**Mattress durability tester: product brief**

**Who and why**
- Mattress makers and test laboratories need to show how a mattress softens and loses height over years of use.
- We need a wheeled machine that stands over a mattress, presses a head into one spot again and again, and records force and height loss to ASTM F1566.

**What it must do**
- Complete 100,000 strokes in one spot within 24 hours, unattended.
- Working force up to 1,025 N; stroke adjustable up to 300 mm.
- Slow firmness press of 1,960 N, at up to 300 mm/min.
- Position the head anywhere from the specimen's middle to 900 mm on one side.
- Take specimens up to 2,000 mm wide. The head's underside must rise to 660 mm above the floor.

**What it must fit**
- Press with a twin-dome head, so that results stay comparable: dome radius 105 mm, centres 136 mm apart.
- Single-phase 220 V, 3 kW.
- Dry indoor laboratory with textile lint; ceiling 3.0 m; no more than 3.7 m long.
- No more than 700 kg, and able to be rolled to another bay.
- The laboratory supplies the safety fence. The machine must accept its door switch and have its own emergency stop.
- One operator, standing, sets up and watches the test from a screen clear of the moving parts.

**Volume and maker**
- 40 machines a year.
- The maker builds special machinery in small batches. Its mills take nothing longer than 800 mm, and this volume carries no dedicated moulds or dies.

---

**Loads first**

Three cases matter. The endurance test pushes up on the machine with 1,025 N, 100,000 times. The firmness press pushes with 1,960 N, slowly. Between tests the frame carries the moving assembly, which I estimate at 130 kg, or 1.3 kN. So the beam is loaded downwards at rest, and the firmness press reverses it.

**A portal, and what it stands on**

A C-frame would leave one side open for loading. To reach the middle of a 2,000 mm specimen, though, its column must take 1,960 N x 1.0 m, about 2 kN m, and it wants to tip. A portal carries the force to both sides. I space the posts 2,840 apart inside.

The mills stop at 800 mm, so the long members are slotted 40 x 80 aluminium profile, sawn and drilled in jigs. M8 screws run into tapped cores, with their heads on the slot floors. Front and rear beams each have two chords with 120 mm spacers between them, and the moving cage passes between the beams. Knee braces and steel side panels square the legs.

Each leg stands on a 360 x 900 x 40 steel plate: 0.36 x 0.9 x 0.04 x 7,850 = 102 kg. Too long for the mills, it is only cut, drilled and tapped. That weight is useful, because the mattress tries to lift the machine. Eight castors of 120 kg carry 960 kg, and eight levelling feet steady it at work.

**Two slow axes carry one fast one**

A ball screw could make the test stroke directly, but it would reverse 200,000 times a test over the same few turns. An air cylinder needs a supply that the brief doesn't offer. A crank repeats its stroke by geometry, so I use a crank and hang the whole drive in a height cage. Mattress height and stroke are then set separately.

For the traverse I weigh profile rails against round shafts. Rails would be stiffer, but need a straight machined seat 1.8 m long, which extrusion doesn't give and the mills can't cut. Two 40 mm hardened shafts need only a milled plate at each end. The price is spring. The head stands 68 mm in front of the shafts' middle, so the front shaft takes 70% of 1,025 N. Taken as a central load on simple supports, 717 x 1,728³ / (48 x 210,000 x 125,664) = 2.9 mm at most, and 5.6 mm in the firmness press. Height loss doesn't suffer: force is measured at the head, and heights are compared at one traverse position and one force. Firmness depth does, so the controller must subtract the spring, which has yet to be calibrated.

A 25 x 10 ball screw moves the carriage. The 1.27 N m motor gives 1.27 x 2π / 0.010 x 0.9 = 720 N, ample for 130 kg on ball bushes.

The cage slides on four 30 mm rods in long ball bushes. Its 25 x 5 screw turns at 60 rpm for 300 mm/min, and a 30:1 worm reducer puts the motor at 1,800 rpm. In the firmness press the cage's own weight, about 1.0 kN, helps, so the screw adds only about 1.0 kN. I limit the drive to 2.2 kN. Head force can then reach 3.2 kN, below the 300 kg load cell's safe 4.4 kN.

**The crank and its awkward long stroke**

A 2 kW, 3,000 rpm motor on a 20:1 worm reducer gives 150 strokes a minute and 6.4 x 20 x 0.8 = 102 N m. At a 120 mm stroke the greatest lever is about 61 mm, so 1,025 N asks for at most 63 N m.

The pin sits on a slider in a T-slot across a 240 mm disc, clamped by two M8 screws against an engraved scale. At radius 150 the slider overhangs the rim, but both clamp screws are still on the disc, at radii 65 and 95.

The link is a turnbuckle, 275 mm long and 207 when closed. Strokes to 160 turn at any setting, and a set screw stops the slider there. For more, the operator closes the link, lets the ram rods down in their clamps, and only then screws the stop in. At 300 mm, if force rises evenly with depth, the torque peaks near 45° from the bottom: 775 N x 169 mm = 131 N m. That lies above the continuous rating, below the 240 N m peak, and just inside the reducer's 135. I run strokes over 150 at 100 a minute.

The crank shaft is overhung. Its front bearing carries 1,025 x 132.5 / 42 = 3.2 kN, so I put two 6305 bearings in a cartridge in front of the reducer rather than load the reducer's own. The upper rod end turns fully on every stroke. A lined eye with a 22 mm ball would rub about 7 km a test, so both eyes have sealed roller bearings. The crank pin is 42CrMo4. At its 12 mm journal, 1,025 N x 8 mm over 159 mm³ is 52 MPa.

The ram is two 30 mm rods, 90 apart, in long ball bushes. Below them hang the load cell, a spacer, a plate and the head, which is milled from acetal: a mould makes no sense for 40 a year.

**Making it**

Cage and carriage plates are 6061, milled from 25 mm plate to 20. That leaves 7.5 mm under an M10 head after its counterbore and the rod's 2 mm pilot. The carriage's bush seats are bored in one set-up, so the four rods run parallel. Guide, ram and traverse rods are bought as hardened, chromed shafting and cut to length; the cage's other rods and the table's posts, on which no bush runs, are plain C45. Panels and console are laser-cut sheet. Motors, reducers, screws, bushes, bearings and switchgear are bought.

**Wires that move**

Two energy chains carry the cables: one along the beam, and one hanging behind the crank motor for the height travel. The height motor's lead is a free bow between two clips. The load-cell amplifier rides in a die-cast box on the carriage, which no motor cable enters. Screen, stop button and isolator are on a separate console, joined to the right leg by a conduit.

**Assembly and service**

The left leg comes first, then the lower chords, the right leg, braces and top chords; next the carriage on its shafts, and the guide rods passed down through it. The crank drive is built on the bench and hung underneath. The cartridge's screws are tightened last, once the reducer's hub has centred the shaft. The ram's bushes come out upwards after four screws each, with the crank at the top and the rods drawn.

**Check against the brief**

- 100,000 strokes in 24 h: met. 11.1 h at 150 a minute, 16.7 h at 100.
- 1,025 N: met at ordinary strokes. At long strokes the link's side push wears the ram bushes. I estimate 3,500 tests at 120 mm, 76 at 200 and only 5 at 300. This is the weakest spot: larger ram rods and bushes must be worked out for long strokes, and their life is to be tested.
- 300 mm stroke: met, after resetting link and rods. Nothing senses that both were reset. A forgotten one drives the ram against its bushes, so before each test, with no mattress under the head, the controller must turn the crank once, slowly, at a low torque still to be found. At 1,025 N the torque comes within 3% of the reducer's rating, so full force at this stroke isn't shown. It needs a reducer whose service factor covers 16.7 h of pulsing load, and is to be tested.
- 1,960 N at 300 mm/min: met by the drive. The controller stops the cage when the load cell reads 2.2 kN. Should that fail, only the drive's limit is left, and its 3.2 kN is close to the 3.4 kN that I estimate would lift a leg. That estimate is to be checked by weighing.
- Head position: met. Between its limit switches it runs from 95 mm right of the middle to 1,083 mm left.
- 2,000 mm specimen: met, with about 2,550 between the bases and feet. Console and conduit must be moved aside.
- Underside at 660 mm: met, but at a 120 mm stroke only with the link shortened. There it reaches 641 with the link open, and 709 with it closed.
- Twin-dome head: met, radius 105 and centres 136.
- 220 V, 3 kW: met in the test, where only the crank runs: 11 A x 220 V = 2.4 kVA, plus at most 120 W at 24 V. All three drives together can draw 15 A, or 3.3 kVA, so the controller must never run the crank with another axis.
- Ceiling: met, 2,637 mm with the cage at its top.
- Length: met, 3,280 over the bases and about 3,360 with castor pedals turned out.
- Mass: met at 600 kg, to be weighed.
- Rolling: met by castor rating; the push is to be tested.
- Fence and stop: met. The fence socket and stop button lie in series on both safety channels. The crank itself has no guard, so the laboratory must fit a fence. A bridging cap on the socket would let the machine run without one. The cap is therefore blind and leaves both channels open, so that nothing runs until a door switch is plugged in.
- Operator's screen: met, about 960 mm up and over 600 mm from the carriage's furthest reach.
- ASTM F1566 and lint: to be tested. Bushes and ball nuts are exposed to lint. Bellows over their rods and screws aren't in the model yet, and must be added if lint gets past the seals.
- Recording and unattended running: not shown. Force, height and turns are sensed, but the controller's program for them has to be written.

**To do next**

None of these is done yet, and all three hold up the machine's release:

1. Prove that the crank stays dead with the blind cap on the fence socket.
2. Weigh what the left leg bears with the carriage at its left end, and work out from it the head force that lifts the leg.
3. Program the slow turn, and try it at 300 mm with only the link left unset, then with only the rods.

design.py (build123d, millimetres) builds the pieces and their assembly, and ends with product, the parts list, where each made piece names the folder of its shop programs. Its other words: bodies: what moves as one, the first standing still; joins: how the copies of a body hold; joints: a tree, each at 0 in the pose drawn; after: joints that move first; holds_by: the pair that keeps a setting, or hand, or load; stops: copies that meet at the end of a range; loops: pins that close a linkage; couples: gears, screws, belts and cables; cables: drawn only; order: each copy with the way it comes from, and how far; show: about six seconds of the product at work; carries: the load of its use; yearly: how many are made in a year; spec: the ratings, loads, sizes and flows of such a product; drives: what moves each axis; tools: tool points with their payload; unit: two parts of one bought reducer or screw; tolerances: datums, sizes and fits that matter, by piece. Part 1 of 4:

FILE: design.py
"""Cornell mattress durability tester: a wheeled portal whose crank presses a twin-dome head into a mattress."""
import math
from collections import defaultdict
from contextlib import contextmanager

from build123d import *


# Slotted profile, slot 8
CELL = 40
WIDE = 2 * CELL
SLOT_OPEN, SLOT_LIP, SLOT_ROOM, SLOT_DEEP, SLOT_FLOOR = 8.2, 4.5, 20, 12.2, 13.2
PROFILE_WALL, PROFILE_CORNER, CORE_D = 1.8, 3, 6.8
COVER_DEEP = 3.5  # black strips close the slots that face front and rear
CORE_THREAD, HEAD_WAY = 26, 14  # depth of M8 in a core; the hole that lets a screw's head into a slot

# Portal
LENGTH, DEPTH, BEAM_TOP, BEAM_UNDER = 3000, 580, 1770, 1490
BASE_W, BASE_L, BASE_T, BASE_Z = 360, 900, 40, 90
BASE_TOP = BASE_Z + BASE_T
POST_X, CHORD_Y = LENGTH / 2 - CELL, (DEPTH - CELL) / 2
POST_L = BEAM_TOP - WIDE - BASE_TOP
SPAN, INNER = LENGTH - 2 * WIDE, DEPTH - 2 * CELL
SPACER_X, SPACER_L = 440, BEAM_TOP - BEAM_UNDER - 2 * WIDE
CROSS_XS = (-POST_X, -1360, SPACER_X, 1040, POST_X)
RAIL_ZS = (315, 920)
KNEE, FOOT = 300, 155  # legs of the 45 degree braces
BRACE_SCREW, BRACE_SEAT = 34, 14  # from a brace's tip to its screw; metal under that screw's head
PANEL_T, PANEL_ZS = 1.5, (220, 700, 1180, 1640)
CASTOR_X, CASTOR_Y = 142, 410
FOOT_XS, FOOT_Y = (-162, 30), 320  # levelling feet on both sides of the posts' line, outside the swing of the castors' wheels and pedals
BIG_CASTOR = dict(d=63, w=28, h=BASE_Z, plate=70, pitch=54, trail=24)
SMALL_CASTOR = dict(d=50, w=20, h=70, plate=60, pitch=48, trail=23)
DUCT_Y, DUCT_W, DUCT_H, DUCT_Z = 150, 50, 35, 465
DUCT_SLOT, DUCT_SLOT_PITCH = (19, 4), 12.5
LEG_BOX, LEG_BOX_PITCH, FITTING_D = (45, 100, 65), 70, 36

# Traverse
PLATE_T = 20
RAIL_TOP = BEAM_TOP + PLATE_T
CAGE_X = 85
SHAFT_D, SHAFT_L, SHAFT_Y, SHAFT_END = 40, 1800, 170, 406
SUPPORT_L, SUPPORT_H, SUPPORT_PITCH = 36, 60, 90  # SK40
SHAFT_Z = RAIL_TOP + SUPPORT_H
SUPPORT_XS = (SHAFT_END - SHAFT_L + SUPPORT_L / 2, SHAFT_END - SUPPORT_L / 2)
BUFFER_L = 15
BLOCK_L, BLOCK_H, BLOCK_PITCH = 90, 40, (60, 80)  # SC40UU
CARRIAGE_L, CARRIAGE_FRONT, CARRIAGE_REAR = 500, -225, 280
CARRIAGE_Z = SHAFT_Z + BLOCK_H
CARRIAGE_TOP = CARRIAGE_Z + PLATE_T
BLOCK_X = (CARRIAGE_L - BLOCK_L) / 2
X_RANGE = (SUPPORT_XS[0] + SUPPORT_L / 2 + BUFFER_L + CARRIAGE_L / 2 - CAGE_X, SUPPORT_XS[1] - SUPPORT_L / 2 - BUFFER_L - CARRIAGE_L / 2 - CAGE_X)
LEFT_PLATE, RIGHT_PLATE = (-1425, -1310), (322, 535)
LEFT_PLATE_XS, RIGHT_PLATE_XS = (-1385, -1330), (345, 520)
SWITCH_XS, SWITCH_PITCH = (-1333, 345), 24  # the carriage plate trips each switch 10 before its buffers
SCREW_Y, X_LEAD, X_FIXED, X_FLOAT = 240, 10, 415, -1400
HOUSING_L, HOUSING_W, HOUSING_EDGE, FOOT_W, FOOT_T, FOOT_PITCH, HOUSING_SCREWS = 90, 70, 5, 100, 15, 85, (15, 75)
END_BLOCK_L, CAP_D, CAP_T, CAP_PCD = 22, 66, 6, 54
COUPLING_AT, COUPLING_L, CLAMP_WAYS = 37, 48, (44, 78)
BRACKET, BRACKET_PITCH = (40, 72, 75), (22, 54)
NUT_D, NUT_FLANGE, NUT_PCD, NUT_ANGLES = 40, 10, 51, (0, 45, 135, 180, 225, 315)  # SFU 25 ball nut
SCREW_D, JOURNAL_D, JOURNAL_L = 25, 20, 35
THRUST_D, THRUST_W, THRUST_SHOULDER = 42, 12, 36  # bearings 7004 and 6004
SHIM_T = 1  # picked at assembly, so that the cap nips a pair's outer rings by 0.02 to 0.07
THRUST_STACK = 2 * THRUST_W + SHIM_T
SHELF, SHELF_T, SHELF_XS = (820, 1130), 3, (845, 1105)
DRIVE_X, DRIVE_YS, DRIVE_SCREWS = 835, (-78, -22, 58), (20, 100)
SMALL_DRIVE, BIG_DRIVE = (130, 45, 158), (165, 85, 158)
TERMINAL_BOX, TERMINAL_AT, TERMINAL_PITCH = (130, 70, 68), (926, -165), 100
TERMINAL_STRIP = (70, 20, 10)
CHAIN_W, CHAIN_H, CHAIN_INSIDE, CHAIN_R, CHAIN_L = 52, 36, 38, 95, 1000
CHAIN_END_L, CHAIN_FLOOR, CHAIN_PITCH, CHAIN_Y = 50, 4, 22, 325
CHAIN_X = (CHAIN_END_L - CARRIAGE_L) / 2  # its moving end, about the cage's axis
ANCHOR_X = CAGE_X + CHAIN_X + sum(X_RANGE) / 2  # its fixed end, at the middle of the travel
CHAIN_ARM, CHAIN_ARM_T, CHAIN_ARM_YS = (228, 355), 3, (240, 268)
TRAY_L, TRAY_W, TRAY_BACK, TRAY_LIP, TRAY_XS, TRAY_PITCH = 1150, 70, 65, 28, (-866, 285), 800
TRAY_Z = CARRIAGE_Z - 2 * CHAIN_R - PANEL_T
TRAY_HOLE = BEAM_TOP - CELL / 2 - TRAY_Z
CARRIAGE_BOX, CARRIAGE_BOX_AT, CARRIAGE_BOX_PITCH = (160, 100, 50), (-115, 228), 142
BOX_WALL, BOX_LID, BOX_POST, BOARD_AT, STRIP, STRIP_AT = 3, 4, 14, (-15, 12), (120, 16, 14), (0, -29)
PORTAL_EARTH, CAGE_EARTH, CARRIAGE_EARTH, SHELF_EARTH, TRAY_EARTH = (500, -110), (-70, 115), (130, 245), (860, 160), (535, 16)

# Height cage, about its own axis
ROD_D, PILOT = 30, 2
GUIDE_RODS = ((140, 0), (0, 105), (-140, 0), (0, -105))
CAGE_RODS = tuple((x, y) for x in (-132, 132) for y in (-105, 105))
TOP_Z, MIDDLE_Z, BOTTOM_Z = 2372, 1680, 973  # undersides of the plates
BUSH_D, BUSH_L, BUSH_FLANGE, BUSH_PCD = 45, 123, 10, 60  # LMF30LUU
Z_LEAD, Z_TRAVEL, OVERRUN = 5, 500, 3  # the travel lies between the limit switches; each trips that far before its stop
Z_UP = CARRIAGE_TOP + BUSH_FLANGE - BUSH_L - MIDDLE_Z - PLATE_T
Z_DOWN = Z_UP - Z_TRAVEL - 2 * OVERRUN
SNOUT_D, SNOUT_L = 38, TOP_Z - CARRIAGE_TOP - NUT_FLANGE + Z_DOWN
THRUST_OD, THRUST_H, THRUST_FLOOR, THRUST_RING = 90, 25, 4, 18
THRUST_PILOT, THRUST_PILOT_L = 56, THRUST_FLOOR + THRUST_STACK - THRUST_H
Z_FIXED = TOP_Z + PLATE_T + THRUST_FLOOR
TOP_OUTLINE = ((185, -10), (165, 80), (10, 140), (-10, 140), (-185, 10), (-185, -10), (-10, -140), (10, -140))
MIDDLE_PLATE = (350, 270)
BOTTOM_W, BOTTOM_FRONT, BOTTOM_REAR = 320, -135, 200
TRIP_AT, TRIP_D, TRIP_WAY, TRIP_Z = (150, 60), 12, 44, 2030
COLLAR_D, COLLAR_H = 25, 12
SENSOR, SENSOR_PITCH = (36, 18, 18), 10.5  # block-type inductive switch
SENSOR_GAP = 3
HOME_AT = (TRIP_AT[0], TRIP_AT[1] + COLLAR_D / 2 + SENSOR_GAP + SENSOR[0] / 2)  # sees the trip collar only
DOG_X, DOG_Y, DOG_HEAD = 70, 62, (18, 12)  # the head of an M12 screw in the top plate, and of one in the middle plate, each trips a limit switch of its own
LOW_DOG, HIGH_DOG = [(s * DOG_X, DOG_Y) for s in (-1, 1)]
LOW_LIMIT, HIGH_LIMIT = [(s * (DOG_X + DOG_HEAD[0] / 2 + SENSOR_GAP + SENSOR[0] / 2), DOG_Y) for s in (-1, 1)]  # on top of the carriage, and under it
HARNESS_HOLE, HARNESS_D, LEAD_HOLE, GROMMET_D = (66, 208), 28, (95, 120), 32  # the load cell's plug passes its hole
HARNESS_BORE, LEAD_BORE = 22, 8  # of their grommets
Z_CHAIN_W, Z_CHAIN_H, Z_CHAIN_INSIDE, Z_CHAIN_R, Z_CHAIN_LINK, Z_CHAIN_LINKS = 36, 23, 25, 75, 28, 28
Z_CHAIN_END_L, Z_CHAIN_FLOOR, Z_CHAIN_PITCH, Z_CHAIN_X, Z_CHAIN_Y = 40, 2.5, 12, 25, 226  # midway between the crank's end screw and the rear chords
Z_CHAIN_L, Z_CHAIN_ROOM = Z_CHAIN_LINKS * Z_CHAIN_LINK, Z_CHAIN_H - 2 * Z_CHAIN_FLOOR
HANGER_T, HANGER_BEND, HANGER_FLANGE, HANGER_HOLE, HANGER_EDGE = CHAIN_ARM_T, 4, 24, 16, 7  # the angles that carry its ends
CARRIAGE_DROP, HANGER_NECK, HANGER_NECK_L = 155, (-30, -4), 75  # from the plate down to the end link's screws; the neck passes between the rear shaft and the traverse screw
CAGE_DROP, HANGER_REACH, HANGER_RIB, HANGER_PITCH = 25, 141, 18, 30
CARRIAGE_HANGER = (Z_CHAIN_X + Z_CHAIN_R + Z_CHAIN_H / 2, Z_CHAIN_Y, CARRIAGE_Z)
CAGE_HANGER = (Z_CHAIN_X - Z_CHAIN_R + Z_CHAIN_H / 2, Z_CHAIN_Y, MIDDLE_Z)
CARRIAGE_HANGER_SCREWS = [(HANGER_HOLE, HANGER_NECK[0] + HANGER_EDGE), (HANGER_HOLE, HANGER_NECK[1] - HANGER_EDGE)]
CAGE_HANGER_SCREWS = [(HANGER_HOLE, HANGER_EDGE - HANGER_REACH + y) for y in (0, HANGER_PITCH)]
BEND_Z = (CARRIAGE_Z - CARRIAGE_DROP + MIDDLE_Z - CAGE_DROP - Z_CHAIN_END_L - Z_CHAIN_L + math.pi * Z_CHAIN_R) / 2  # centre of the chain's bend, which rolls half as far as the cage
BOW_D, BOW_FOOT, BOW_HEAD, BOW_SLANT = 7, -42, 125, 20  # the height motor's cable; its clips' screws along the carriage's rear edge and the top plate's rear left one
P_CLIP_W, P_CLIP_T, P_CLIP_GAP, P_CLIP_BEND, P_CLIP_HOLE, P_CLIP_REACH, P_CLIP_END = 12, 0.8, 0.2, 1.5, 5.3, 12, 18  # rubber-lined P-clip 7, for M5
P_CLIP_WASHER, P_CLIP_THREAD = (5.3, 10, 1), 15  # ISO 7089
LINER_T, LINER_W, LINER_LIP, LINER_RUN, LINER_ARC = 1.5, 14.4, 0.8, 4.3, 278
SMALL_SERVO = dict(side=60, flange=7, pcd=70, m=5, pilot=50, shaft=14, key=5, out=30, corner=18)
BIG_SERVO = dict(side=100, flange=10, pcd=115, m=8, pilot=95, shaft=19, key=6, out=40, corner=29)
X_MOTOR_L, Z_MOTOR_L, CRANK_MOTOR_L, CRANK_MOTOR_TAIL = 175, 130, 195, 84
Z_GEAR = dict(centres=40, half=50, past=31, thick=35, spigot=60, step=3, face=95, bore=18, key=6, hub=30, worm=12, pcd=75, m=6, ratio=30, motor=SMALL_SERVO)
CRANK_GEAR = dict(centres=63, half=72, past=39, thick=51, spigot=80, step=4, face=90, bore=25, key=8, hub=45, worm=17, pcd=95, m=8, ratio=20, motor=BIG_SERVO)
Z_GEAR_Z = TOP_Z + PLATE_T + THRUST_H + THRUST_RING + Z_GEAR["thick"]

# Crank
CRANK_Z, GEAR_Y = 1415, 130
TABLE_T, TABLE_POST_D = PLATE_T, 25
TABLE_TOP = CRANK_Z - CRANK_GEAR["half"]
TABLE_POSTS = tuple((x, y) for x in (-92, 92) for y in (25, 175))
TABLE_OUTLINE = ((-108, 5), (112, 5), (112, 125), (140, 125), (140, 192), (-108, 192))
GEAR_FEET = tuple((x, y) for x in (-45, 60) for y in (-35, 35))  # along the table, from the reducer's middle
PLUG_AT, COUNT_AT, COUNT_TARGET = (120, 145), (-60, 15), (-60, -63)
DISC_D, DISC_T, DISC_Y = 240, 28, -40
GROOVE_W, GROOVE_DEEP = 40, 5
TEE_THROAT, TEE_NECK, TEE_W, TEE_H = 10, 6, 18, 8  # T-slot 10, DIN 650
CRANK_R, CRANK_R_GUARD, CRANK_R_MAX = 60, 80, 150
SLIDER_T, SLIDER_NOSE, SLIDER_TAIL, CLAMP_AT, TEE_NUT_L = 15, 15, 97, (55, 85), 50
GUARD_AT, GUARD_L, GUARD_PROUD, GUARD_TRAVEL = (15, -(CRANK_R_GUARD + SLIDER_NOSE + 3)), 16, 4.5, 5  # an M6 set screw that stands in the slider's way
STOP_HEAD = 8.5
STOP_AT = (-(CRANK_R_MAX - sum(CLAMP_AT) / 2 + TEE_NUT_L / 2 + STOP_HEAD / 2), sum(CLAMP_AT) / 2 + TEE_NUT_L / 2 + STOP_HEAD / 2)
TICK_STEP, TICK_W, TICK_DEEP, TICK_L = 10, 1.5, 0.3, 8
FLANGE_D, FLANGE_T, FLANGE_PCD, SPIGOT_D, SPIGOT_L, CRANK_COLLAR = 90, 10, 68, 30, 4, 32
CRANK_BEARING, CRANK_BEARING_W, BEARING_GAP, HUB_RING_T = 62, 17, 25, 2  # bearings 6305: the front one takes 3.2 times the link's force
CRANK_SEAT, CRANK_STUB = CRANK_GEAR["bore"] + 0.015, CRANK_GEAR["bore"] - 0.01  # ground: k6 in the bearings, which slide over the part for the reducer's hub
CARTRIDGE_D, CARTRIDGE_FLANGE, CARTRIDGE_FLANGE_T, CARTRIDGE_LIP = 78, 115, 10, 3
GEAR_FACE = GEAR_Y - CRANK_GEAR["thick"]
HUB_FRONT, HUB_REAR = GEAR_FACE - CRANK_GEAR["step"], GEAR_Y + CRANK_GEAR["thick"] + CRANK_GEAR["step"]
BEARING_Y = HUB_FRONT - HUB_RING_T - 2 * CRANK_BEARING_W - BEARING_GAP
FLANGE_Y = DISC_Y + DISC_T
KEY_L, SHAFT_SHORT = 63, 2  # the shaft ends inside the hub, so that its screw draws the bearings up
CRANK_SHAFT_L, KEYWAY_L = HUB_REAR - SHAFT_SHORT - FLANGE_Y, KEY_L  # the key ends with the shaft, clear of the end washer
WASHER_D, WASHER_T = 36, 5

# Link and ram
RAM_Y, RAM_X = -68, 45
LINK_L, BALL_W, SLEEVE_AF, SLEEVE_L, STUD_L = 275, 16, 18, 95, 75
FEMALE_L, FEMALE_THREAD, JAM_T = 50, 22, 6  # rod ends M12, ISO 12240-4 series K
SLEEVE_AT = (LINK_L - SLEEVE_L) / 2
TAKE_UP = SLEEVE_AT - FEMALE_L - JAM_T  # at each end of the turnbuckle, until its nuts meet the rod ends
WITNESS_D, WITNESS_AT = 3, 11  # the link is opened no further than its studs cover these holes
CRANK_PIN_D, CRANK_PIN_PRESS, CRANK_PIN_HEAD, CRANK_PIN_THREAD = 18, 0.04, (22, 3), 14
PIN_WASHER = (6.4, 17, 3)  # DIN 7349
PIN_Z = CRANK_Z - CRANK_R
WRIST_Z = PIN_Z - LINK_L
CLEVIS_W, CLEVIS_H, CLEVIS_BASE, CLEVIS_PIN, CLEVIS_PITCH, FORK_W = 40, 48, 13, 30, 22, BALL_W + 0.2
FORK_MOUTH, FORK_STEP = 20, CLEVIS_PIN + 4  # room for the rod end's shank
WRIST_D, WRIST_HEAD, WRIST_GRIP, WRIST_TAIL = 11.98, (17, 3), CLEVIS_W + 0.2, 3
CLIP_GROOVE = (11.5, 1.1)  # circlip 12, DIN 471
CROSSHEAD_L, UPPER_W, UPPER_T, LOWER_W, PINCH_X, SLIT = 150, 48, 22, 70, 67.5, 2
UPPER_Z, LOWER_Z = WRIST_Z - CLEVIS_PIN - UPPER_T, 632
RAM_ROD_L = 455
ROD_SPARE = LOWER_Z + PLATE_T - PILOT + RAM_ROD_L - UPPER_Z - UPPER_T  # stands above the clamps
KEEPER_AT, KEEPER_D, KEEPER_L, KEEPER_HEAD, KEEPER_THREAD = (-57.5, 18.5), 8, 60, (13, 5.5), 11  # shoulder screw ISO 7379, whose head overhangs a rod's end washer
ROD_RISE = KEEPER_L - ROD_SPARE - WASHER_T
RAM_LOW = CRANK_R - CRANK_R_MAX + 2 * TAKE_UP - ROD_SPARE  # the foot of the longest stroke
CELL_D, CELL_H, NECK_D, NECK_H = 80, 50, 36, 39
HEAD_PLATE, HEAD_PITCH = (150, 90), (120, 60)
DOME_R, DOME_PITCH, HEAD_H, RIM_R, CLEFT_R = 105, 136, 96, 102, 10
HEAD_TOP = LOWER_Z - CELL_H - NECK_H - PLATE_T

# Console, about the middle of its back
CONSOLE_AT = (1121, -300)
CONSOLE_W, CONSOLE_D, CONSOLE_BROW, CONSOLE_H = 310, 320, 52, 1030
STEP_Z, KNEE_Z, SLOPE, CONSOLE_R = 565, 855, 35, 25
SKIN, BACK_T, FLOOR_T, RACK_T, FASCIA_T = 1.5, 2, 6, 2, 2
CONSOLE_IN, CONSOLE_Z = CONSOLE_W - 2 * SKIN, SMALL_CASTOR["h"]
CONSOLE_CASTORS = tuple((x, y) for y in (-280, -40) for x in (-118, 118))
FASCIA, FASCIA_UP, FASCIA_PITCH = (265, 240), 157, (245, 220)
SCREEN, SCREEN_CUT, SCREEN_AT = (200, 146), (192, 138), (0, 33)
STOP_BUTTON_AT, ISOLATOR_AT, LAMP_Y, BUTTON_HOLE = (-55, -84), (55, -82), -45, 22.5  # 22.5: IEC 60947-5-1
HATCH, HATCH_Z, COVER, COVER_PITCH = (250, 720), 580, (290, 760), (270, 340)
COVER_EARTH, CLINCH_HOLE, STUD_HOLE = (95, -220), 5.4, 4  # self-clinching nut M4 and stud M4
VENT, VENT_ZS = (120, 5), (-320, -305, -290, -275, 275, 290, 305, 320)
CONDUIT_D, CONDUIT_BORE, CONDUIT_IN = 28.5, 23, 20
CONDUIT_LOOP = (((960, -165, 80), (-1, 0, -0.5)), ((820, -215, 22), (-1, -0.2, -0.1)), ((640, -95, 17), (-0.3, 1, 0)), ((730, 75, 17), (1, 0.5, 0)),
                ((1020, 110, 20), (1, -0.1, 0)), ((1180, 80, 60), (1, 0, 0.7)), ((1255, 80, 140), (1, 0, 1.3)), ((1345, 115, 290), (0.4, 0.2, 1)))  # points and headings
CONDUIT_AT, INLET_AT, INLET_HOLE = (-70, 130), (75, 135), 44
RACK_Y, RACK_Z, RACK_H, RACK_FLANGE = -200, 200, 580, 22
DIN_ZS, DIN_L, DIN_PITCH = (690, 520, 360), 236, 222  # top-hat rail 35 x 7.5, EN 60715
BOARD, BOARD_PITCH, BOARD_T, BOARD_PLUG_X, STANDOFF = (90, 60), (82, 52), 1.6, 35, 7

# Metric threads: pitch, tap drill, clearance hole, counterbore; head diameter and key of ISO 4762
PITCH = {3: 0.5, 4: 0.7, 5: 0.8, 6: 1, 8: 1.25, 10: 1.5, 12: 1.75}
TAP_DRILL = {3: 2.5, 4: 3.3, 5: 4.2, 6: 5, 8: 6.8, 10: 8.5, 12: 10.2}
CLEAR = {3: 3.4, 4: 4.5, 5: 5.5, 6: 6.6, 8: 9, 10: 11, 12: 13.5}
COUNTERBORE = {5: 9.5, 6: 11, 8: 14, 10: 17.5, 12: 20}
CAP_HEAD = {3: (5.5, 2.5), 4: (7, 3), 5: (8.5, 4), 6: (10, 5), 8: (13, 6), 10: (16, 8), 12: (18, 10)}
LEAD_IN = 0.5

RIGHT, LEFT, REAR, FRONT, UP, DOWN = (1, 0, 0), (-1, 0, 0), (0, 1, 0), (0, -1, 0), (0, 0, 1), (0, 0, -1)
LOW, HIGH = (Align.CENTER, Align.CENTER, Align.MIN), (Align.CENTER, Align.CENTER, Align.MAX)
SIDES = (-1, 1)


def spot(x, y, z, way=UP, across=None):
    """A place whose z points that way and whose x points across."""
    return Location(Plane((x, y, z), across or (REAR if abs(way[0]) == 1 else RIGHT), way))


def on(z, points, way=UP):
    return [spot(x, y, z, way) for x, y in points]


def grid(dx, dy, at=(0, 0)):
    return [(at[0] + i * dx / 2, at[1] + j * dy / 2) for i in SIDES for j in SIDES]


def pair(dx, dy, at=(0, 0)):
    return [(at[0] + i * dx / 2, at[1] + i * dy / 2) for i in SIDES]


def ring(pcd, at=(0, 0), angles=(45, 135, 225, 315)):
    return [(at[0] + pcd / 2 * math.cos(math.radians(a)), at[1] + pcd / 2 * math.sin(math.radians(a))) for a in angles]


def within(place, spots):
    return [place * s for s in spots]


def block(xs, ys, zs, mode=Mode.ADD):
    with Locations((sum(xs) / 2, sum(ys) / 2, sum(zs) / 2)):
        Box(xs[1] - xs[0], ys[1] - ys[0], zs[1] - zs[0], mode=mode)


def both(size):
    return -size / 2, size / 2


def boss(spots, d, height):
    with Locations(*spots):
        Cylinder(d / 2, height, align=LOW)


def drill(spots, d, depth):
    with Locations(*spots):
        Cylinder(d / 2, depth, align=HIGH, mode=Mode.SUBTRACT)


def tap(spots, m, depth):
    """A blind thread, drilled two pitches deeper."""
    drill(spots, m, depth)
    drill(spots, TAP_DRILL[m], depth + 2 * PITCH[m])


def sink(spots, m, through, depth=None):
    """A clearance hole whose counterbore hides a cap screw's head."""
    drill(spots, CLEAR[m], through)
    drill(spots, COUNTERBORE[m], depth or m + 0.5)


def seat(spots, d, depth):
    """A bore that locates something, with its lead-in."""
    drill(spots, d, depth)
    with Locations(*spots):
        Cone(d / 2, d / 2 + LEAD_IN, LEAD_IN, align=HIGH, mode=Mode.SUBTRACT)


def outline(points, radius=0, plane=Plane.XY):
    with BuildSketch(plane) as sketch:
        Polygon(*points, align=None)
        if radius:
            fillet(sketch.vertices(), radius)
    return sketch.sketch


def slab(xs, ys, thickness, radius=5):
    extrude(outline([(xs[0], ys[0]), (xs[1], ys[0]), (xs[1], ys[1]), (xs[0], ys[1])], radius), thickness, dir=UP)


def turned(profile):
    """Revolves (diameter, z) corners about z."""
    revolve(outline([(d / 2, z) for d, z in profile], plane=Plane.XZ), Axis.Z)


def sleeve(bore, d, length, edge=LEAD_IN):
    return [(bore, edge), (bore + 2 * edge, 0), (d - 2 * edge, 0), (d, edge), (d, length - edge), (d - 2 * edge, length), (bore + 2 * edge, length), (bore, length - edge)]


def pin(d, length, edge=LEAD_IN):
    return [(0, 0), (d - 2 * edge, 0), (d, edge), (d, length - edge), (d - 2 * edge, length), (0, length)]


# ---------------------------------------------------------------- portal

def profile_section(cells):
    """The extruded section, one or two cells wide along x, with slot 8 on every side of a cell."""
    half, width = CELL / 2, cells * CELL
    centres = [(k - (cells - 1) / 2) * CELL for k in range(cells)]
    knee = SLOT_DEEP - (SLOT_ROOM - SLOT_FLOOR) / 2
    flank = [(SLOT_OPEN / 2, 0), (SLOT_OPEN / 2, -SLOT_LIP), (SLOT_ROOM / 2, -SLOT_LIP), (SLOT_ROOM / 2, -knee), (SLOT_FLOOR / 2, -SLOT_DEEP)]
    slots = [Location((c, s * half), 90 - 90 * s) for c in centres for s in SIDES] + [Location((s * width / 2, 0), -90 * s) for s in SIDES]
    void = half - SLOT_ROOM / 2 - 2 * PROFILE_WALL
    with BuildSketch() as section:
        RectangleRounded(width, CELL, PROFILE_CORNER)
        with Locations(*slots):
            Polygon(*[(-u, v) for u, v in flank], *flank[::-1], align=None, mode=Mode.SUBTRACT)
        with Locations(*[(c, 0) for c in centres]):
            Circle(CORE_D / 2, mode=Mode.SUBTRACT)
        with GridLocations(width - 2 * PROFILE_WALL - void, CELL - 2 * PROFILE_WALL - void, 2, 2):
            RectangleRounded(void, void, 1, mode=Mode.SUBTRACT)
        if cells == 2:
            neck, waist = half - SLOT_ROOM / 2 - PROFILE_WALL, SLOT_DEEP
            side = [(neck, PROFILE_WALL - half), (neck, -10.4), (waist, -6.4), (waist, 6.4), (neck, 10.4), (neck, half - PROFILE_WALL)]
            Polygon(*side, *[(-u, -v) for u, v in side], align=None, mode=Mode.SUBTRACT)
    return section.sketch


CORES = pair(CELL, 0)


def tapped_profile(length, cells=2):
    """A length of profile along z, with M8 in its cores at both ends."""
    extrude(profile_section(cells), length)
    cores = CORES if cells == 2 else [(0, 0)]
    drill(on(length, cores) + on(0, cores, DOWN), 8, CORE_THREAD)


def edgewise(zs, side):
    """Mouths of holes through the profile's 80."""
    return [spot(side * CELL, 0, z, (side, 0, 0)) for z in zs]


def flatwise(points, side):
    """Mouths of holes through the profile's 40."""
    return [spot(x, side * CELL / 2, z, (0, side, 0)) for x, z in points]


def connect(mouths, through):
    """A screw passes the profile; its head lies on the slot's floor."""
    drill(mouths, CLEAR[8], through)
    drill(mouths, HEAD_WAY, SLOT_LIP + 1)


POST_CHORD_HOLES = edgewise([BEAM_UNDER + CELL + c - BASE_TOP for c, _ in CORES], 1)
POST_RAIL_POINTS = [(-CELL / 2, z - BASE_TOP) for z in RAIL_ZS]
TOP_CHORD_HOLES = edgewise([LENGTH / 2 + s * x + c for s in SIDES for x in (POST_X, SPACER_X) for c, _ in CORES], 1)
TOP_CHORD_POINTS = [(c, LENGTH / 2 + x) for x in CROSS_XS for c, _ in CORES]
LOWER_CHORD_HOLES = edgewise([SPAN / 2 + s * SPACER_X + c for s in SIDES for c, _ in CORES], -1)


def make_post():
    with BuildPart() as post:
        tapped_profile(POST_L)
        connect(POST_CHORD_HOLES, WIDE)
        connect(flatwise(POST_RAIL_POINTS, 1) + flatwise(POST_RAIL_POINTS, -1), CELL / 2)
    return post.part


def make_top_chord():
    with BuildPart() as chord:
        extrude(profile_section(2), LENGTH)
        connect(TOP_CHORD_HOLES, WIDE)
        connect(flatwise(TOP_CHORD_POINTS, 1) + flatwise(TOP_CHORD_POINTS, -1), CELL / 2)
    return chord.part


def make_lower_chord():
    with BuildPart() as chord:
        tapped_profile(SPAN)
        connect(LOWER_CHORD_HOLES, WIDE)
    return chord.part


def make_chord_spacer():
    with BuildPart() as spacer:
        tapped_profile(SPACER_L)
    return spacer.part


def make_cross_member():
    with BuildPart() as member:
        tapped_profile(INNER)
    return member.part


def make_leg_rail():
    with BuildPart() as rail:
        tapped_profile(INNER, 1)
    return rail.part


def brace_seats(leg, back, depth, offsets):
    """Seats of the screws' heads, square to a brace's mitres; its long face lies toward back."""
    back, seats = Vector(back), []
    for end in SIDES:
        along, inward = (-back - Vector(0, 0, end)).normalized(), (back - Vector(0, 0, end)).normalized()
        tip = back * depth / 2 + Vector(0, 0, end * leg / math.sqrt(2))
        seats += [Location(Plane(tip + along * BRACE_SCREW + inward * BRACE_SEAT + back.cross(Vector(UP)) * o, along, inward)) for o in offsets]
    return seats


KNEE_SEATS = brace_seats(KNEE, RIGHT, WIDE, (0,))
FOOT_SEATS = brace_seats(FOOT, REAR, CELL, both(CELL))


def brace(leg, plane, depth, seats):
    tip = leg / math.sqrt(2)
    extrude(profile_section(2), tip, both=True)
    extrude(outline([(depth / 2, -tip), (depth / 2, tip), (-depth / 2, tip - depth), (-depth / 2, depth - tip)], plane=plane), WIDE, both=True, mode=Mode.INTERSECT)
    drill(seats, CLEAR[8], 2 * BRACE_SEAT)
    drill([s * Pos(0, 0, CELL) for s in seats], HEAD_WAY, CELL)


def make_knee_brace():
    with BuildPart() as knee:
        brace(KNEE, Plane.XZ, WIDE, KNEE_SEATS)
    return knee.part


def make_foot_brace():
    with BuildPart() as foot:
        brace(FOOT, Plane.YZ, CELL, FOOT_SEATS)
    return foot.part


BASE_POSTS = grid(CELL, 2 * CHORD_Y)
BASE_BRACES = grid(CELL, DEPTH + 2 * (FOOT - BRACE_SCREW))
BASE_CASTORS = grid(2 * CASTOR_X, 2 * CASTOR_Y)
BASE_FEET = [(x, s * FOOT_Y) for x in FOOT_XS for s in SIDES]


def make_base_plate():
    with BuildPart() as base:
        slab(both(BASE_W), both(BASE_L), BASE_T)
        drill(on(BASE_T, BASE_POSTS), CLEAR[8], BASE_T)
        tap(on(BASE_T, BASE_BRACES), 8, 14)
        tap(on(0, [p for c in BASE_CASTORS for p in grid(BIG_CASTOR["pitch"], BIG_CASTOR["pitch"], c)], DOWN), 6, 12)
        tap(on(0, BASE_FEET, DOWN), 12, 28)
    return base.part


PANEL_HOLES = [(s * CHORD_Y, z - BASE_TOP) for s in SIDES for z in PANEL_ZS]
LEG_BOX_AT = (DUCT_Y, DUCT_Z - LEG_BOX[2] / 2 - BASE_TOP)


def leg_panel():
    slab(both(DEPTH), (0, BEAM_TOP - BASE_TOP), PANEL_T, 2)
    drill(on(PANEL_T, PANEL_HOLES), CLEAR[6], PANEL_T)


def make_left_panel():
    with BuildPart() as panel:
        leg_panel()
    return panel.part


def make_right_panel():
    with BuildPart() as panel:
        leg_panel()
        drill(on(PANEL_T, pair(LEG_BOX_PITCH, 0, LEG_BOX_AT)), CLEAR[4], PANEL_T)
        drill(on(PANEL_T, [LEG_BOX_AT]), FITTING_D + 1, PANEL_T)
    return panel.part


# ---------------------------------------------------------------- traverse

def rail_plate(ends, screws, k):
    """Bridges the top chords and carries two shaft supports and a limit switch; x counts from its left edge. The faces that meet are masked, and so earth the frame."""
    slab((0, ends[1] - ends[0]), both(DEPTH), PLATE_T)
    drill(on(PLATE_T, [(x - ends[0], s * CHORD_Y) for x in screws for s in SIDES]), CLEAR[8], PLATE_T)
    drill(on(PLATE_T, [p for s in SIDES for p in pair(0, SUPPORT_PITCH, (SUPPORT_XS[k] - ends[0], s * SHAFT_Y))]), 10, PLATE_T)
    sink(on(0, pair(0, SWITCH_PITCH, (SWITCH_XS[k] - ends[0], 0)), DOWN), 5, PLATE_T)


END_BLOCK_SCREWS = pair(0, FOOT_PITCH, (X_FLOAT - END_BLOCK_L / 2, SCREW_Y))
HOUSING_FOOT_SCREWS = [p for x in HOUSING_SCREWS for p in pair(0, FOOT_PITCH, (X_FIXED + x, SCREW_Y))]


def make_left_rail_plate():
    with BuildPart() as plate:
        rail_plate(LEFT_PLATE, LEFT_PLATE_XS, 0)
        drill(on(PLATE_T, [(x - LEFT_PLATE[0], y) for x, y in END_BLOCK_SCREWS]), 8, PLATE_T)
    return plate.part


def make_right_rail_plate():
    with BuildPart() as plate:
        rail_plate(RIGHT_PLATE, RIGHT_PLATE_XS, 1)
        drill(on(PLATE_T, [(x - RIGHT_PLATE[0], y) for x, y in HOUSING_FOOT_SCREWS]), 8, PLATE_T)
        tap([spot(PORTAL_EARTH[0] - RIGHT_PLATE[0], PORTAL_EARTH[1], PLATE_T)], 4, 11)
    return plate.part


def make_traverse_shaft():
    with BuildPart() as shaft:
        turned(pin(SHAFT_D, SHAFT_L))
    return shaft.part


def footed_block(length, screws):
    """A bearing block about the screw's axis z; y is up."""
    right = [(FOOT_W / 2, -SUPPORT_H), (FOOT_W / 2, FOOT_T - SUPPORT_H), (HOUSING_W / 2, FOOT_T - SUPPORT_H), (HOUSING_W / 2, HOUSING_W / 2 - HOUSING_EDGE), (HOUSING_W / 2 - HOUSING_EDGE, HOUSING_W / 2)]
    extrude(outline(right + [(-x, y) for x, y in right[::-1]]), length, dir=UP)
    drill([spot(x, FOOT_T - SUPPORT_H, z, REAR) for z in screws for x in both(FOOT_PITCH)], CLEAR[8], FOOT_T)


def make_drive_housing():
    with BuildPart() as housing:
        footed_block(HOUSING_L, HOUSING_SCREWS)
        drill([spot(0, 0, HOUSING_L)], THRUST_SHOULDER, HOUSING_L)
        seat([spot(0, 0, 0, DOWN)], THRUST_D, THRUST_STACK)
        seat([spot(0, 0, HOUSING_L)], SMALL_SERVO["pilot"], HOUSING_L - THRUST_STACK - THRUST_FLOOR)  # 60 mm servo flange
        tap(on(HOUSING_L, ring(SMALL_SERVO["pcd"])), 5, 12)
        tap(on(0, ring(CAP_PCD), DOWN), 5, 12)
        drill([spot(0, HOUSING_W / 2, z, REAR) for z in CLAMP_WAYS], 11, HOUSING_W / 2)  # for the key of the coupling's screws
    return housing.part


def make_end_block():
    with BuildPart() as end:
        footed_block(END_BLOCK_L, [END_BLOCK_L / 2])
        drill([spot(0, 0, END_BLOCK_L)], THRUST_SHOULDER, END_BLOCK_L)
        seat([spot(0, 0, END_BLOCK_L)], THRUST_D, THRUST_W + 1)  # the outer ring floats
    return end.part


CAP_PROFILE = sleeve(THRUST_SHOULDER, CAP_D, CAP_T)


def make_bearing_cap():
    with BuildPart() as cap:
        turned(CAP_PROFILE)
        drill(on(CAP_T, ring(CAP_PCD)), CLEAR[5], CAP_T)
    return cap.part


NUT_HOLES = ring(NUT_PCD, angles=NUT_ANGLES)


def make_nut_bracket():
    """About the screw's axis z; x is up."""
    with BuildPart() as bracket:
        block((BLOCK_H - BRACKET[2], BLOCK_H), both(BRACKET[1]), (0, BRACKET[0]))
        seat([spot(0, 0, 0, DOWN)], NUT_D, BRACKET[0])
        tap(on(0, NUT_HOLES, DOWN), 6, 13)
        tap([spot(BLOCK_H, y, z, RIGHT) for z, y in grid(*BRACKET_PITCH, (BRACKET[0] / 2, 0))], 8, 14)
    return bracket.part


BLOCKS = grid(2 * BLOCK_X, 2 * SHAFT_Y)
BLOCK_SCREWS = [p for b in BLOCKS for p in grid(*BLOCK_PITCH, b)]
GUIDE_BUSH_SCREWS = [p for r in GUIDE_RODS for p in ring(BUSH_PCD, r)]
CHAIN_ARM_SCREWS = [(CHAIN_X, y) for y in CHAIN_ARM_YS]
CARRIAGE_CLIP = spot(BOW_FOOT, CARRIAGE_REAR, PLATE_T / 2, REAR, LEFT)


def make_carriage_plate():
    with BuildPart() as plate:
        slab(both(CARRIAGE_L), (CARRIAGE_FRONT, CARRIAGE_REAR), PLATE_T)
        seat(on(PLATE_T, GUIDE_RODS), BUSH_D, PLATE_T)
        seat(on(PLATE_T, [(0, 0)]), NUT_D, PLATE_T)
        drill(on(PLATE_T, GUIDE_BUSH_SCREWS + NUT_HOLES), 6, PLATE_T)
        sink(on(PLATE_T, BLOCK_SCREWS), 10, PLATE_T)
        sink(on(PLATE_T, grid(*BRACKET_PITCH, (0, SCREW_Y))), 8, PLATE_T, 7)
        drill(on(PLATE_T, [TRIP_AT]), TRIP_WAY, PLATE_T)
        drill(on(PLATE_T, [HARNESS_HOLE]), HARNESS_D, PLATE_T)
        tap(on(PLATE_T, pair(SENSOR_PITCH, 0, HOME_AT) + pair(0, SENSOR_PITCH, LOW_LIMIT)), 3, 9)
        tap(on(0, pair(0, SENSOR_PITCH, HIGH_LIMIT), DOWN), 3, 9)
        tap(on(PLATE_T, [CARRIAGE_EARTH] + pair(CARRIAGE_BOX_PITCH, 0, CARRIAGE_BOX_AT)), 4, 11)
        drill(on(PLATE_T, CHAIN_ARM_SCREWS), 6, PLATE_T)
        tap(within(Pos(*CARRIAGE_HANGER[:2]), on(0, CARRIAGE_HANGER_SCREWS, DOWN)), 4, 11)
        tap([CARRIAGE_CLIP], 5, P_CLIP_THREAD)
    return plate.part


def make_chain_arm():
    """Carries the energy chain's moving end out over the trays."""
    with BuildPart() as arm:
        slab(both(CHAIN_END_L), CHAIN_ARM, CHAIN_ARM_T)
        drill(on(CHAIN_ARM_T, [(0, y) for y in CHAIN_ARM_YS]), CLEAR[6], CHAIN_ARM_T)
        drill(on(CHAIN_ARM_T, pair(0, CHAIN_PITCH, (0, CHAIN_Y))), CLEAR[4], CHAIN_ARM_T)
    return arm.part


SHELF_SCREWS = [(x, s * CHORD_Y) for x in SHELF_XS for s in SIDES]
SHELF_UNIT_SCREWS = [(DRIVE_X + x, y) for y in DRIVE_YS for x in DRIVE_SCREWS] + pair(TERMINAL_PITCH, 0, TERMINAL_AT)


def make_drive_shelf():
    with BuildPart() as shelf:
        slab((0, SHELF[1] - SHELF[0]), both(DEPTH), SHELF_T)
        drill(on(SHELF_T, [(x - SHELF[0], y) for x, y in SHELF_SCREWS]), CLEAR[6], SHELF_T)
        drill(on(SHELF_T, [(x - SHELF[0], y) for x, y in SHELF_UNIT_SCREWS]), CLEAR[4], SHELF_T)
        drill([spot(SHELF_EARTH[0] - SHELF[0], SHELF_EARTH[1], SHELF_T)], STUD_HOLE, SHELF_T)
    return shelf.part


def strip(points, thickness, radius, plane):
    """The section of a sheet that lies to the right of a run of points, bent with that inside radius."""
    points = [Vector(*p) for p in points]
    runs = [(b - a).normalized() for a, b in zip(points, points[1:])]
    rights = [Vector(r.Y, -r.X) for r in runs]
    mitres = [rights[0], *((a + b) / (1 + a.dot(b)) for a, b in zip(rights, rights[1:])), rights[-1]]
    inner = [p + m * thickness for p, m in zip(points, mitres)]
    with BuildSketch(plane) as section:
        Polygon(*points, *inner[::-1], align=None)
        for k, (a, b) in enumerate(zip(runs, runs[1:]), 1):
            outside, inside = (points[k], inner[k]) if a.cross(b).Z < 0 else (inner[k], points[k])
            fillet(section.vertices().sort_by_distance(inside)[0], radius)
            fillet(section.vertices().sort_by_distance(outside)[0], radius + thickness)
    return section.sketch


TRAY_RUN = [(TRAY_W, TRAY_LIP), (TRAY_W, 0), (0, 0), (0, TRAY_BACK)]


def make_cable_tray():
    with BuildPart() as tray:
        extrude(strip(TRAY_RUN, SKIN, SKIN, Plane.YZ), TRAY_L / 2, both=True)
        drill([spot(x, 0, TRAY_HOLE, FRONT) for x in both(TRAY_PITCH)], CLEAR[6], SKIN)
        drill(on(SKIN, pair(0, CHAIN_PITCH, (ANCHOR_X - TRAY_XS[0], CHAIN_Y - DEPTH / 2))), CLEAR[4], SKIN)
        drill([spot(TRAY_EARTH[0], TRAY_W, TRAY_EARTH[1], REAR)], STUD_HOLE, SKIN)
    return tray.part


# ---------------------------------------------------------------- height cage

GUIDE_ROD_L = TOP_Z - MIDDLE_Z - PLATE_T + 2 * PILOT
CAGE_ROD_L = MIDDLE_Z - BOTTOM_Z - PLATE_T + 2 * PILOT
TABLE_POST_L = TABLE_TOP - TABLE_T - BOTTOM_Z - PLATE_T + 2 * PILOT
TRIP_ROD_L = GUIDE_ROD_L - 2 * PILOT
ROD_THREAD, PILOT_PLAY = 26, 0.05


def tapped_rod(d, length, m):
    turned(pin(d, length))
    tap([spot(0, 0, 0, DOWN), spot(0, 0, length)], m, ROD_THREAD)


def make_guide_rod():
    with BuildPart() as rod:
        tapped_rod(ROD_D, GUIDE_ROD_L, 10)
    return rod.part


def make_cage_rod():
    with BuildPart() as rod:
        tapped_rod(ROD_D, CAGE_ROD_L, 10)
    return rod.part


def make_table_post():
    with BuildPart() as post:
        tapped_rod(TABLE_POST_D, TABLE_POST_L, 10)
    return post.part


def make_trip_rod():
    with BuildPart() as rod:
        tapped_rod(TRIP_D, TRIP_ROD_L, 6)
    return rod.part


def make_ram_rod():
    with BuildPart() as rod:
        tapped_rod(ROD_D, RAM_ROD_L, 10)
    return rod.part


COLLAR_PROFILE = sleeve(TRIP_D + 0.1, COLLAR_D, COLLAR_H)


def make_trip_collar():
    with BuildPart() as collar:
        turned(COLLAR_PROFILE)
        drill([spot(COLLAR_D / 2, 0, COLLAR_H / 2, RIGHT)], 4, COLLAR_D / 2)
    return collar.part


def rod_seats(points, d, thickness, way):
    """Pilots for rods that stand that way, and counterbores for their screws in the other face."""
    near, far = (thickness, 0) if way == UP else (0, thickness)
    seat(on(near, points, way), d + PILOT_PLAY, PILOT)
    sink(on(far, points, (0, 0, -way[2])), 10, thickness)


RING_SCREWS = ring(Z_GEAR["pcd"], angles=(0, 90, 180, 270))
TOP_EDGE = (Vector(TOP_OUTLINE[4]) - Vector(TOP_OUTLINE[3])).normalized()
CAGE_CLIP = spot(*TOP_OUTLINE[3], PLATE_T / 2, (TOP_EDGE.Y, -TOP_EDGE.X, 0), UP) * Pos(0, -BOW_HEAD) * Rot(0, 0, -BOW_SLANT)


def make_top_plate():
    with BuildPart() as plate:
        extrude(outline(TOP_OUTLINE, 12), PLATE_T, dir=UP)
        rod_seats(GUIDE_RODS, ROD_D, PLATE_T, DOWN)
        seat(on(PLATE_T, [(0, 0)]), SNOUT_D + PILOT_PLAY, PLATE_T)
        drill(on(PLATE_T, ring(Z_GEAR["pcd"])), CLEAR[6], PLATE_T)
        drill(on(PLATE_T, RING_SCREWS), 5, PLATE_T)
        sink(on(PLATE_T, [TRIP_AT]), 6, PLATE_T)
        drill(on(PLATE_T, [LOW_DOG]), 12, PLATE_T)
        tap([CAGE_CLIP], 5, P_CLIP_THREAD)
    return plate.part

def make_middle_plate():
    (w, d), notch = MIDDLE_PLATE, CRANK_MOTOR_TAIL / 2 + 3
    with BuildPart() as plate:
        slab(both(w), both(d), PLATE_T)
        drill(on(PLATE_T, [(CRANK_GEAR["centres"], GEAR_Y)]), 2 * notch, PLATE_T)  # round the crank motor's encoder
        block((CRANK_GEAR["centres"] - notch, CRANK_GEAR["centres"] + notch), (GEAR_Y, d), (0, PLATE_T), Mode.SUBTRACT)
        rod_seats(GUIDE_RODS, ROD_D, PLATE_T, UP)
        rod_seats(CAGE_RODS, ROD_D, PLATE_T, DOWN)
        drill(on(PLATE_T, [(0, 0)]), THRUST_SHOULDER, PLATE_T)
        seat(on(PLATE_T, [(0, 0)]), THRUST_D, THRUST_W + 1)  # the outer ring floats
        sink(on(0, [TRIP_AT], DOWN), 6, PLATE_T)
        drill(on(PLATE_T, [HIGH_DOG]), 12, PLATE_T)
        tap(on(0, [CAGE_EARTH], DOWN) + within(Pos(*CAGE_HANGER[:2]), on(0, CAGE_HANGER_SCREWS, DOWN)), 4, 11)
    return plate.part


def hanger_run(drop):
    return [(0, -drop - Z_CHAIN_END_L / 2), (0, 0), (HANGER_FLANGE, 0)]


def hanger_nuts(drop):
    return [spot(HANGER_T, y, -drop, RIGHT) for y in both(Z_CHAIN_PITCH)]


def chain_hanger(drop, web, flange_screws):
    """An angle under a plate at z = 0. An end link lies on its face x = 0; web is its outline above that, from the rear round to the front."""
    run = hanger_run(drop)
    extrude(strip(run, HANGER_T, HANGER_BEND, Plane.XZ), HANGER_REACH, both=True)
    extrude(outline([(y, run[0][1]) for y in both(Z_CHAIN_W)] + web, HANGER_T, Plane.YZ), HANGER_FLANGE, dir=RIGHT, mode=Mode.INTERSECT)
    drill(on(0, flange_screws), CLEAR[4], HANGER_T)
    drill(hanger_nuts(drop), CLINCH_HOLE, HANGER_T)


def make_carriage_hanger():
    (front, rear), side, top = HANGER_NECK, Z_CHAIN_W / 2, Z_CHAIN_END_L / 2 - CARRIAGE_DROP
    with BuildPart() as hanger:
        chain_hanger(CARRIAGE_DROP, [(side, top), (rear, -HANGER_NECK_L), (rear, PLATE_T), (front, PLATE_T), (front, -HANGER_NECK_L), (-side, top)], CARRIAGE_HANGER_SCREWS)
    return hanger.part


def make_cage_hanger():
    side = Z_CHAIN_W / 2
    with BuildPart() as hanger:
        chain_hanger(CAGE_DROP, [(side, PLATE_T), (-HANGER_REACH, PLATE_T), (-HANGER_REACH, -HANGER_RIB), (-Z_CHAIN_W, -HANGER_RIB)], CAGE_HANGER_SCREWS)
    return hanger.part


RAM_RODS = pair(2 * RAM_X, 0, (0, RAM_Y))
RAM_BUSH_SCREWS = [p for r in RAM_RODS for p in ring(BUSH_PCD, r)]


def make_bottom_plate():
    with BuildPart() as plate:
        slab(both(BOTTOM_W), (BOTTOM_FRONT, BOTTOM_REAR), PLATE_T)
        rod_seats(CAGE_RODS, ROD_D, PLATE_T, UP)
        rod_seats(TABLE_POSTS, TABLE_POST_D, PLATE_T, UP)
        seat(on(PLATE_T, RAM_RODS), BUSH_D, PLATE_T)
        drill(on(PLATE_T, RAM_BUSH_SCREWS), 6, PLATE_T)
        drill(on(PLATE_T, [LEAD_HOLE]), GROMMET_D, PLATE_T)
    return plate.part


TABLE_GEAR_SCREWS = [(x, GEAR_Y + y) for x, y in GEAR_FEET]


def make_drive_table():
    with BuildPart() as table:
        extrude(outline(TABLE_OUTLINE, 9), TABLE_T, dir=UP)
        rod_seats(TABLE_POSTS, TABLE_POST_D, TABLE_T, DOWN)
        drill(on(TABLE_T, TABLE_GEAR_SCREWS), CLEAR[8], TABLE_T)
        drill(on(TABLE_T, [PLUG_AT]), BUTTON_HOLE, TABLE_T)
        tap(on(TABLE_T, pair(SENSOR_PITCH, 0, COUNT_AT)), 3, 9)
    return table.part


def thrust_housing_profile():
    tip, bore, top = -PLATE_T - SNOUT_L, SCREW_D + 3, THRUST_H + THRUST_PILOT_L - 0.2
    return [(bore, tip + LEAD_IN), (bore + 1, tip), (SNOUT_D - 1, tip), (SNOUT_D, tip + LEAD_IN), (SNOUT_D, 0), (THRUST_OD - 1, 0), (THRUST_OD, LEAD_IN), (THRUST_OD, THRUST_H - LEAD_IN), (THRUST_OD - 1, THRUST_H),
            (THRUST_PILOT, THRUST_H), (THRUST_PILOT, top - LEAD_IN), (THRUST_PILOT - 1, top), (THRUST_D + 1, top), (THRUST_D, top - LEAD_IN), (THRUST_D, THRUST_FLOOR),
            (THRUST_SHOULDER, THRUST_FLOOR), (THRUST_SHOULDER, THRUST_FLOOR - 1), (bore, THRUST_FLOOR - 1)]


def make_thrust_housing():
    """Holds the height screw's bearings, and ends below their nut, which a hook spanner reaches; its snout is the cage's lower stop."""
    with BuildPart() as housing:
        turned(thrust_housing_profile())
        drill(on(THRUST_H, ring(Z_GEAR["pcd"])), CLEAR[6], THRUST_H)
        drill(on(THRUST_H, RING_SCREWS), CLEAR[5], THRUST_H)
    return housing.part


def thrust_ring_profile():
    lower, upper, step = THRUST_PILOT + PILOT_PLAY, Z_GEAR["spigot"] + PILOT_PLAY, THRUST_RING - Z_GEAR["step"] - 1
    return [(THRUST_SHOULDER, THRUST_PILOT_L), (lower, THRUST_PILOT_L), (lower, LEAD_IN), (lower + 1, 0), (THRUST_OD - 1, 0), (THRUST_OD, LEAD_IN), (THRUST_OD, THRUST_RING - LEAD_IN),
            (THRUST_OD - 1, THRUST_RING), (upper + 1, THRUST_RING), (upper, THRUST_RING - LEAD_IN), (upper, step), (THRUST_SHOULDER, step)]


def make_thrust_ring():
    """The bearings' cap: the cage hangs on its four screws. It centres the reducer, clear of the spigot's end and the seal."""
    with BuildPart() as cap:
        turned(thrust_ring_profile())
        drill(on(THRUST_RING, ring(Z_GEAR["pcd"])), CLEAR[6], THRUST_RING)
        sink(on(THRUST_RING, RING_SCREWS), 5, THRUST_RING)
    return cap.part


# ---------------------------------------------------------------- crank, link and ram

def cartridge_profile():
    length, pilot = GEAR_FACE - BEARING_Y + CARTRIDGE_LIP, CRANK_GEAR["spigot"] + PILOT_PLAY
    step, flange = length - CRANK_GEAR["step"] - 1, length - CARTRIDGE_FLANGE_T
    return [(CRANK_BEARING + 1, 0), (CARTRIDGE_D - 1, 0), (CARTRIDGE_D, LEAD_IN), (CARTRIDGE_D, flange), (CARTRIDGE_FLANGE - 1, flange), (CARTRIDGE_FLANGE, flange + LEAD_IN),
            (CARTRIDGE_FLANGE, length - LEAD_IN), (CARTRIDGE_FLANGE - 1, length), (pilot + 1, length), (pilot, length - LEAD_IN), (pilot, step),
            (CRANK_BEARING + 1, step), (CRANK_BEARING, step - LEAD_IN), (CRANK_BEARING, LEAD_IN)]


def make_bearing_cartridge():
    """Bored right through: both outer rings float, and the reducer's hub alone locates the shaft along its axis. Its screws are tightened once the shaft is in the hub."""
    with BuildPart() as cartridge:
        turned(cartridge_profile())
        drill(on(GEAR_FACE - BEARING_Y + CARTRIDGE_LIP, ring(CRANK_GEAR["pcd"])), CLEAR[8], CARTRIDGE_FLANGE_T)
    return cartridge.part


INNER_SPACER_PROFILE = sleeve(CRANK_GEAR["bore"] + 0.1, CRANK_COLLAR, BEARING_GAP)
WASHER_PROFILE = sleeve(CLEAR[10], WASHER_D, WASHER_T)
NECK_PROFILE = sleeve(CLEAR[12], NECK_D, NECK_H)


def make_inner_spacer():
    with BuildPart() as spacer:
        turned(INNER_SPACER_PROFILE)
    return spacer.part


def make_end_washer():
    with BuildPart() as washer:
        turned(WASHER_PROFILE)
    return washer.part


def make_head_neck():
    with BuildPart() as neck:
        turned(NECK_PROFILE)
    return neck.part


def crank_shaft_profile():
    collar, step, spigot = BEARING_Y - FLANGE_Y, HUB_FRONT - HUB_RING_T - FLANGE_Y, SPIGOT_D - PILOT_PLAY
    return [(0, 1 - SPIGOT_L), (spigot - 1, 1 - SPIGOT_L), (spigot, 1 - SPIGOT_L + LEAD_IN), (spigot, 0), (FLANGE_D - 1, 0), (FLANGE_D, LEAD_IN), (FLANGE_D, FLANGE_T - LEAD_IN), (FLANGE_D - 1, FLANGE_T),
            (CRANK_COLLAR, FLANGE_T), (CRANK_COLLAR, collar), (CRANK_SEAT, collar), (CRANK_SEAT, step), (CRANK_STUB, step),
            (CRANK_STUB, CRANK_SHAFT_L - 1), (CRANK_STUB - 2, CRANK_SHAFT_L), (0, CRANK_SHAFT_L)]


DOWEL_AT, SHAFT_THREAD, KEYWAY_DEEP = (FLANGE_PCD / 2, 0), 22, 4  # key 8 x 7, DIN 6885


def make_crank_shaft():
    key, top = CRANK_GEAR["key"], CRANK_GEAR["bore"] / 2
    with BuildPart() as shaft:
        turned(crank_shaft_profile())
        drill(on(FLANGE_T, ring(FLANGE_PCD)), CLEAR[8], FLANGE_T)
        drill(on(FLANGE_T, [(-DOWEL_AT[0], 0)]), 8, FLANGE_T)
        tap([spot(0, 0, CRANK_SHAFT_L)], 10, SHAFT_THREAD)
        with BuildSketch(Plane((0, top, CRANK_SHAFT_L), UP, REAR)):  # open to the end, so that the key follows the bearings
            SlotOverall(2 * KEYWAY_L, key)
        extrude(amount=-KEYWAY_DEEP, mode=Mode.SUBTRACT)
    return shaft.part


DISC_PROFILE = [(0, SPIGOT_L), (SPIGOT_D, SPIGOT_L), (SPIGOT_D, LEAD_IN), (SPIGOT_D + 1, 0), (DISC_D - 2, 0), (DISC_D, 1), (DISC_D, DISC_T - 1), (DISC_D - 2, DISC_T), (0, DISC_T)]
TEE_FLOOR = DISC_T - GROOVE_DEEP - TEE_NECK - TEE_H
TICKS = [SLIDER_TAIL - r for r in range(0, CRANK_R_MAX + 1, TICK_STEP)]  # read at the slider's tail: 20 mm of stroke each


def make_crank_disc():
    """Its back lies on z = 0 and its slot runs along y."""
    with BuildPart() as disc:
        turned(DISC_PROFILE)
        block(both(GROOVE_W), both(DISC_D), (DISC_T - GROOVE_DEEP, DISC_T), Mode.SUBTRACT)
        block(both(TEE_THROAT), both(DISC_D), (TEE_FLOOR, DISC_T), Mode.SUBTRACT)
        block(both(TEE_W), both(DISC_D), (TEE_FLOOR, TEE_FLOOR + TEE_H), Mode.SUBTRACT)
        tap(on(0, ring(FLANGE_PCD), DOWN), 8, 17)
        drill(on(0, [DOWEL_AT], DOWN), 8, 12)
        drill(on(0, [DOWEL_AT], DOWN), 7.8, 13)
        tap(on(0, [COUNT_TARGET], DOWN), 6, 12)
        drill(on(TEE_FLOOR, [(0, y) for y in STOP_AT]), 5, TEE_FLOOR)
        tap(on(DISC_T - GROOVE_DEEP, [GUARD_AT]), 6, GUARD_L - GUARD_PROUD + GUARD_TRAVEL)
        with BuildSketch(Plane.XY.offset(DISC_T)):
            with Locations(*[(GROOVE_W / 2, y) for y in TICKS]):
                SlotOverall(2 * TICK_L, TICK_W)
        extrude(amount=-TICK_DEEP, mode=Mode.SUBTRACT)
    return disc.part


SLIDER_SINK = 9  # its two screws take 30 N m, and hold 4.8 kN by friction
PIN_SINK = CRANK_PIN_HEAD[1] + 0.5
PIN_SHOULDER = DISC_Y + GROOVE_DEEP - PIN_SINK - RAM_Y - BALL_W / 2


def make_crank_slider():
    """The crank pin stands at its origin."""
    with BuildPart() as slider:
        slab(both(GROOVE_W - 0.1), (-SLIDER_NOSE, SLIDER_TAIL), SLIDER_T, 2)
        drill([spot(0, 0, 0, DOWN)], CRANK_PIN_HEAD[0] + 1, PIN_SINK)
        seat([spot(0, 0, PIN_SINK, DOWN)], CRANK_PIN_D, SLIDER_T)
        sink(on(SLIDER_T, [(0, y) for y in CLAMP_AT]), 8, SLIDER_T, SLIDER_SINK)
    return slider.part


def crank_pin_profile():
    (head, high), d, face, end = CRANK_PIN_HEAD, CRANK_PIN_D + CRANK_PIN_PRESS, SLIDER_T - PIN_SINK, PIN_SHOULDER + BALL_W - 0.3
    return [(0, -high), (head - 1, -high), (head, LEAD_IN - high), (head, 0), (d, 0), (d, face + 1), (WRIST_D + 3, PIN_SHOULDER), (WRIST_D, PIN_SHOULDER),
            (WRIST_D, end - LEAD_IN), (WRIST_D - 1, end), (0, end)]
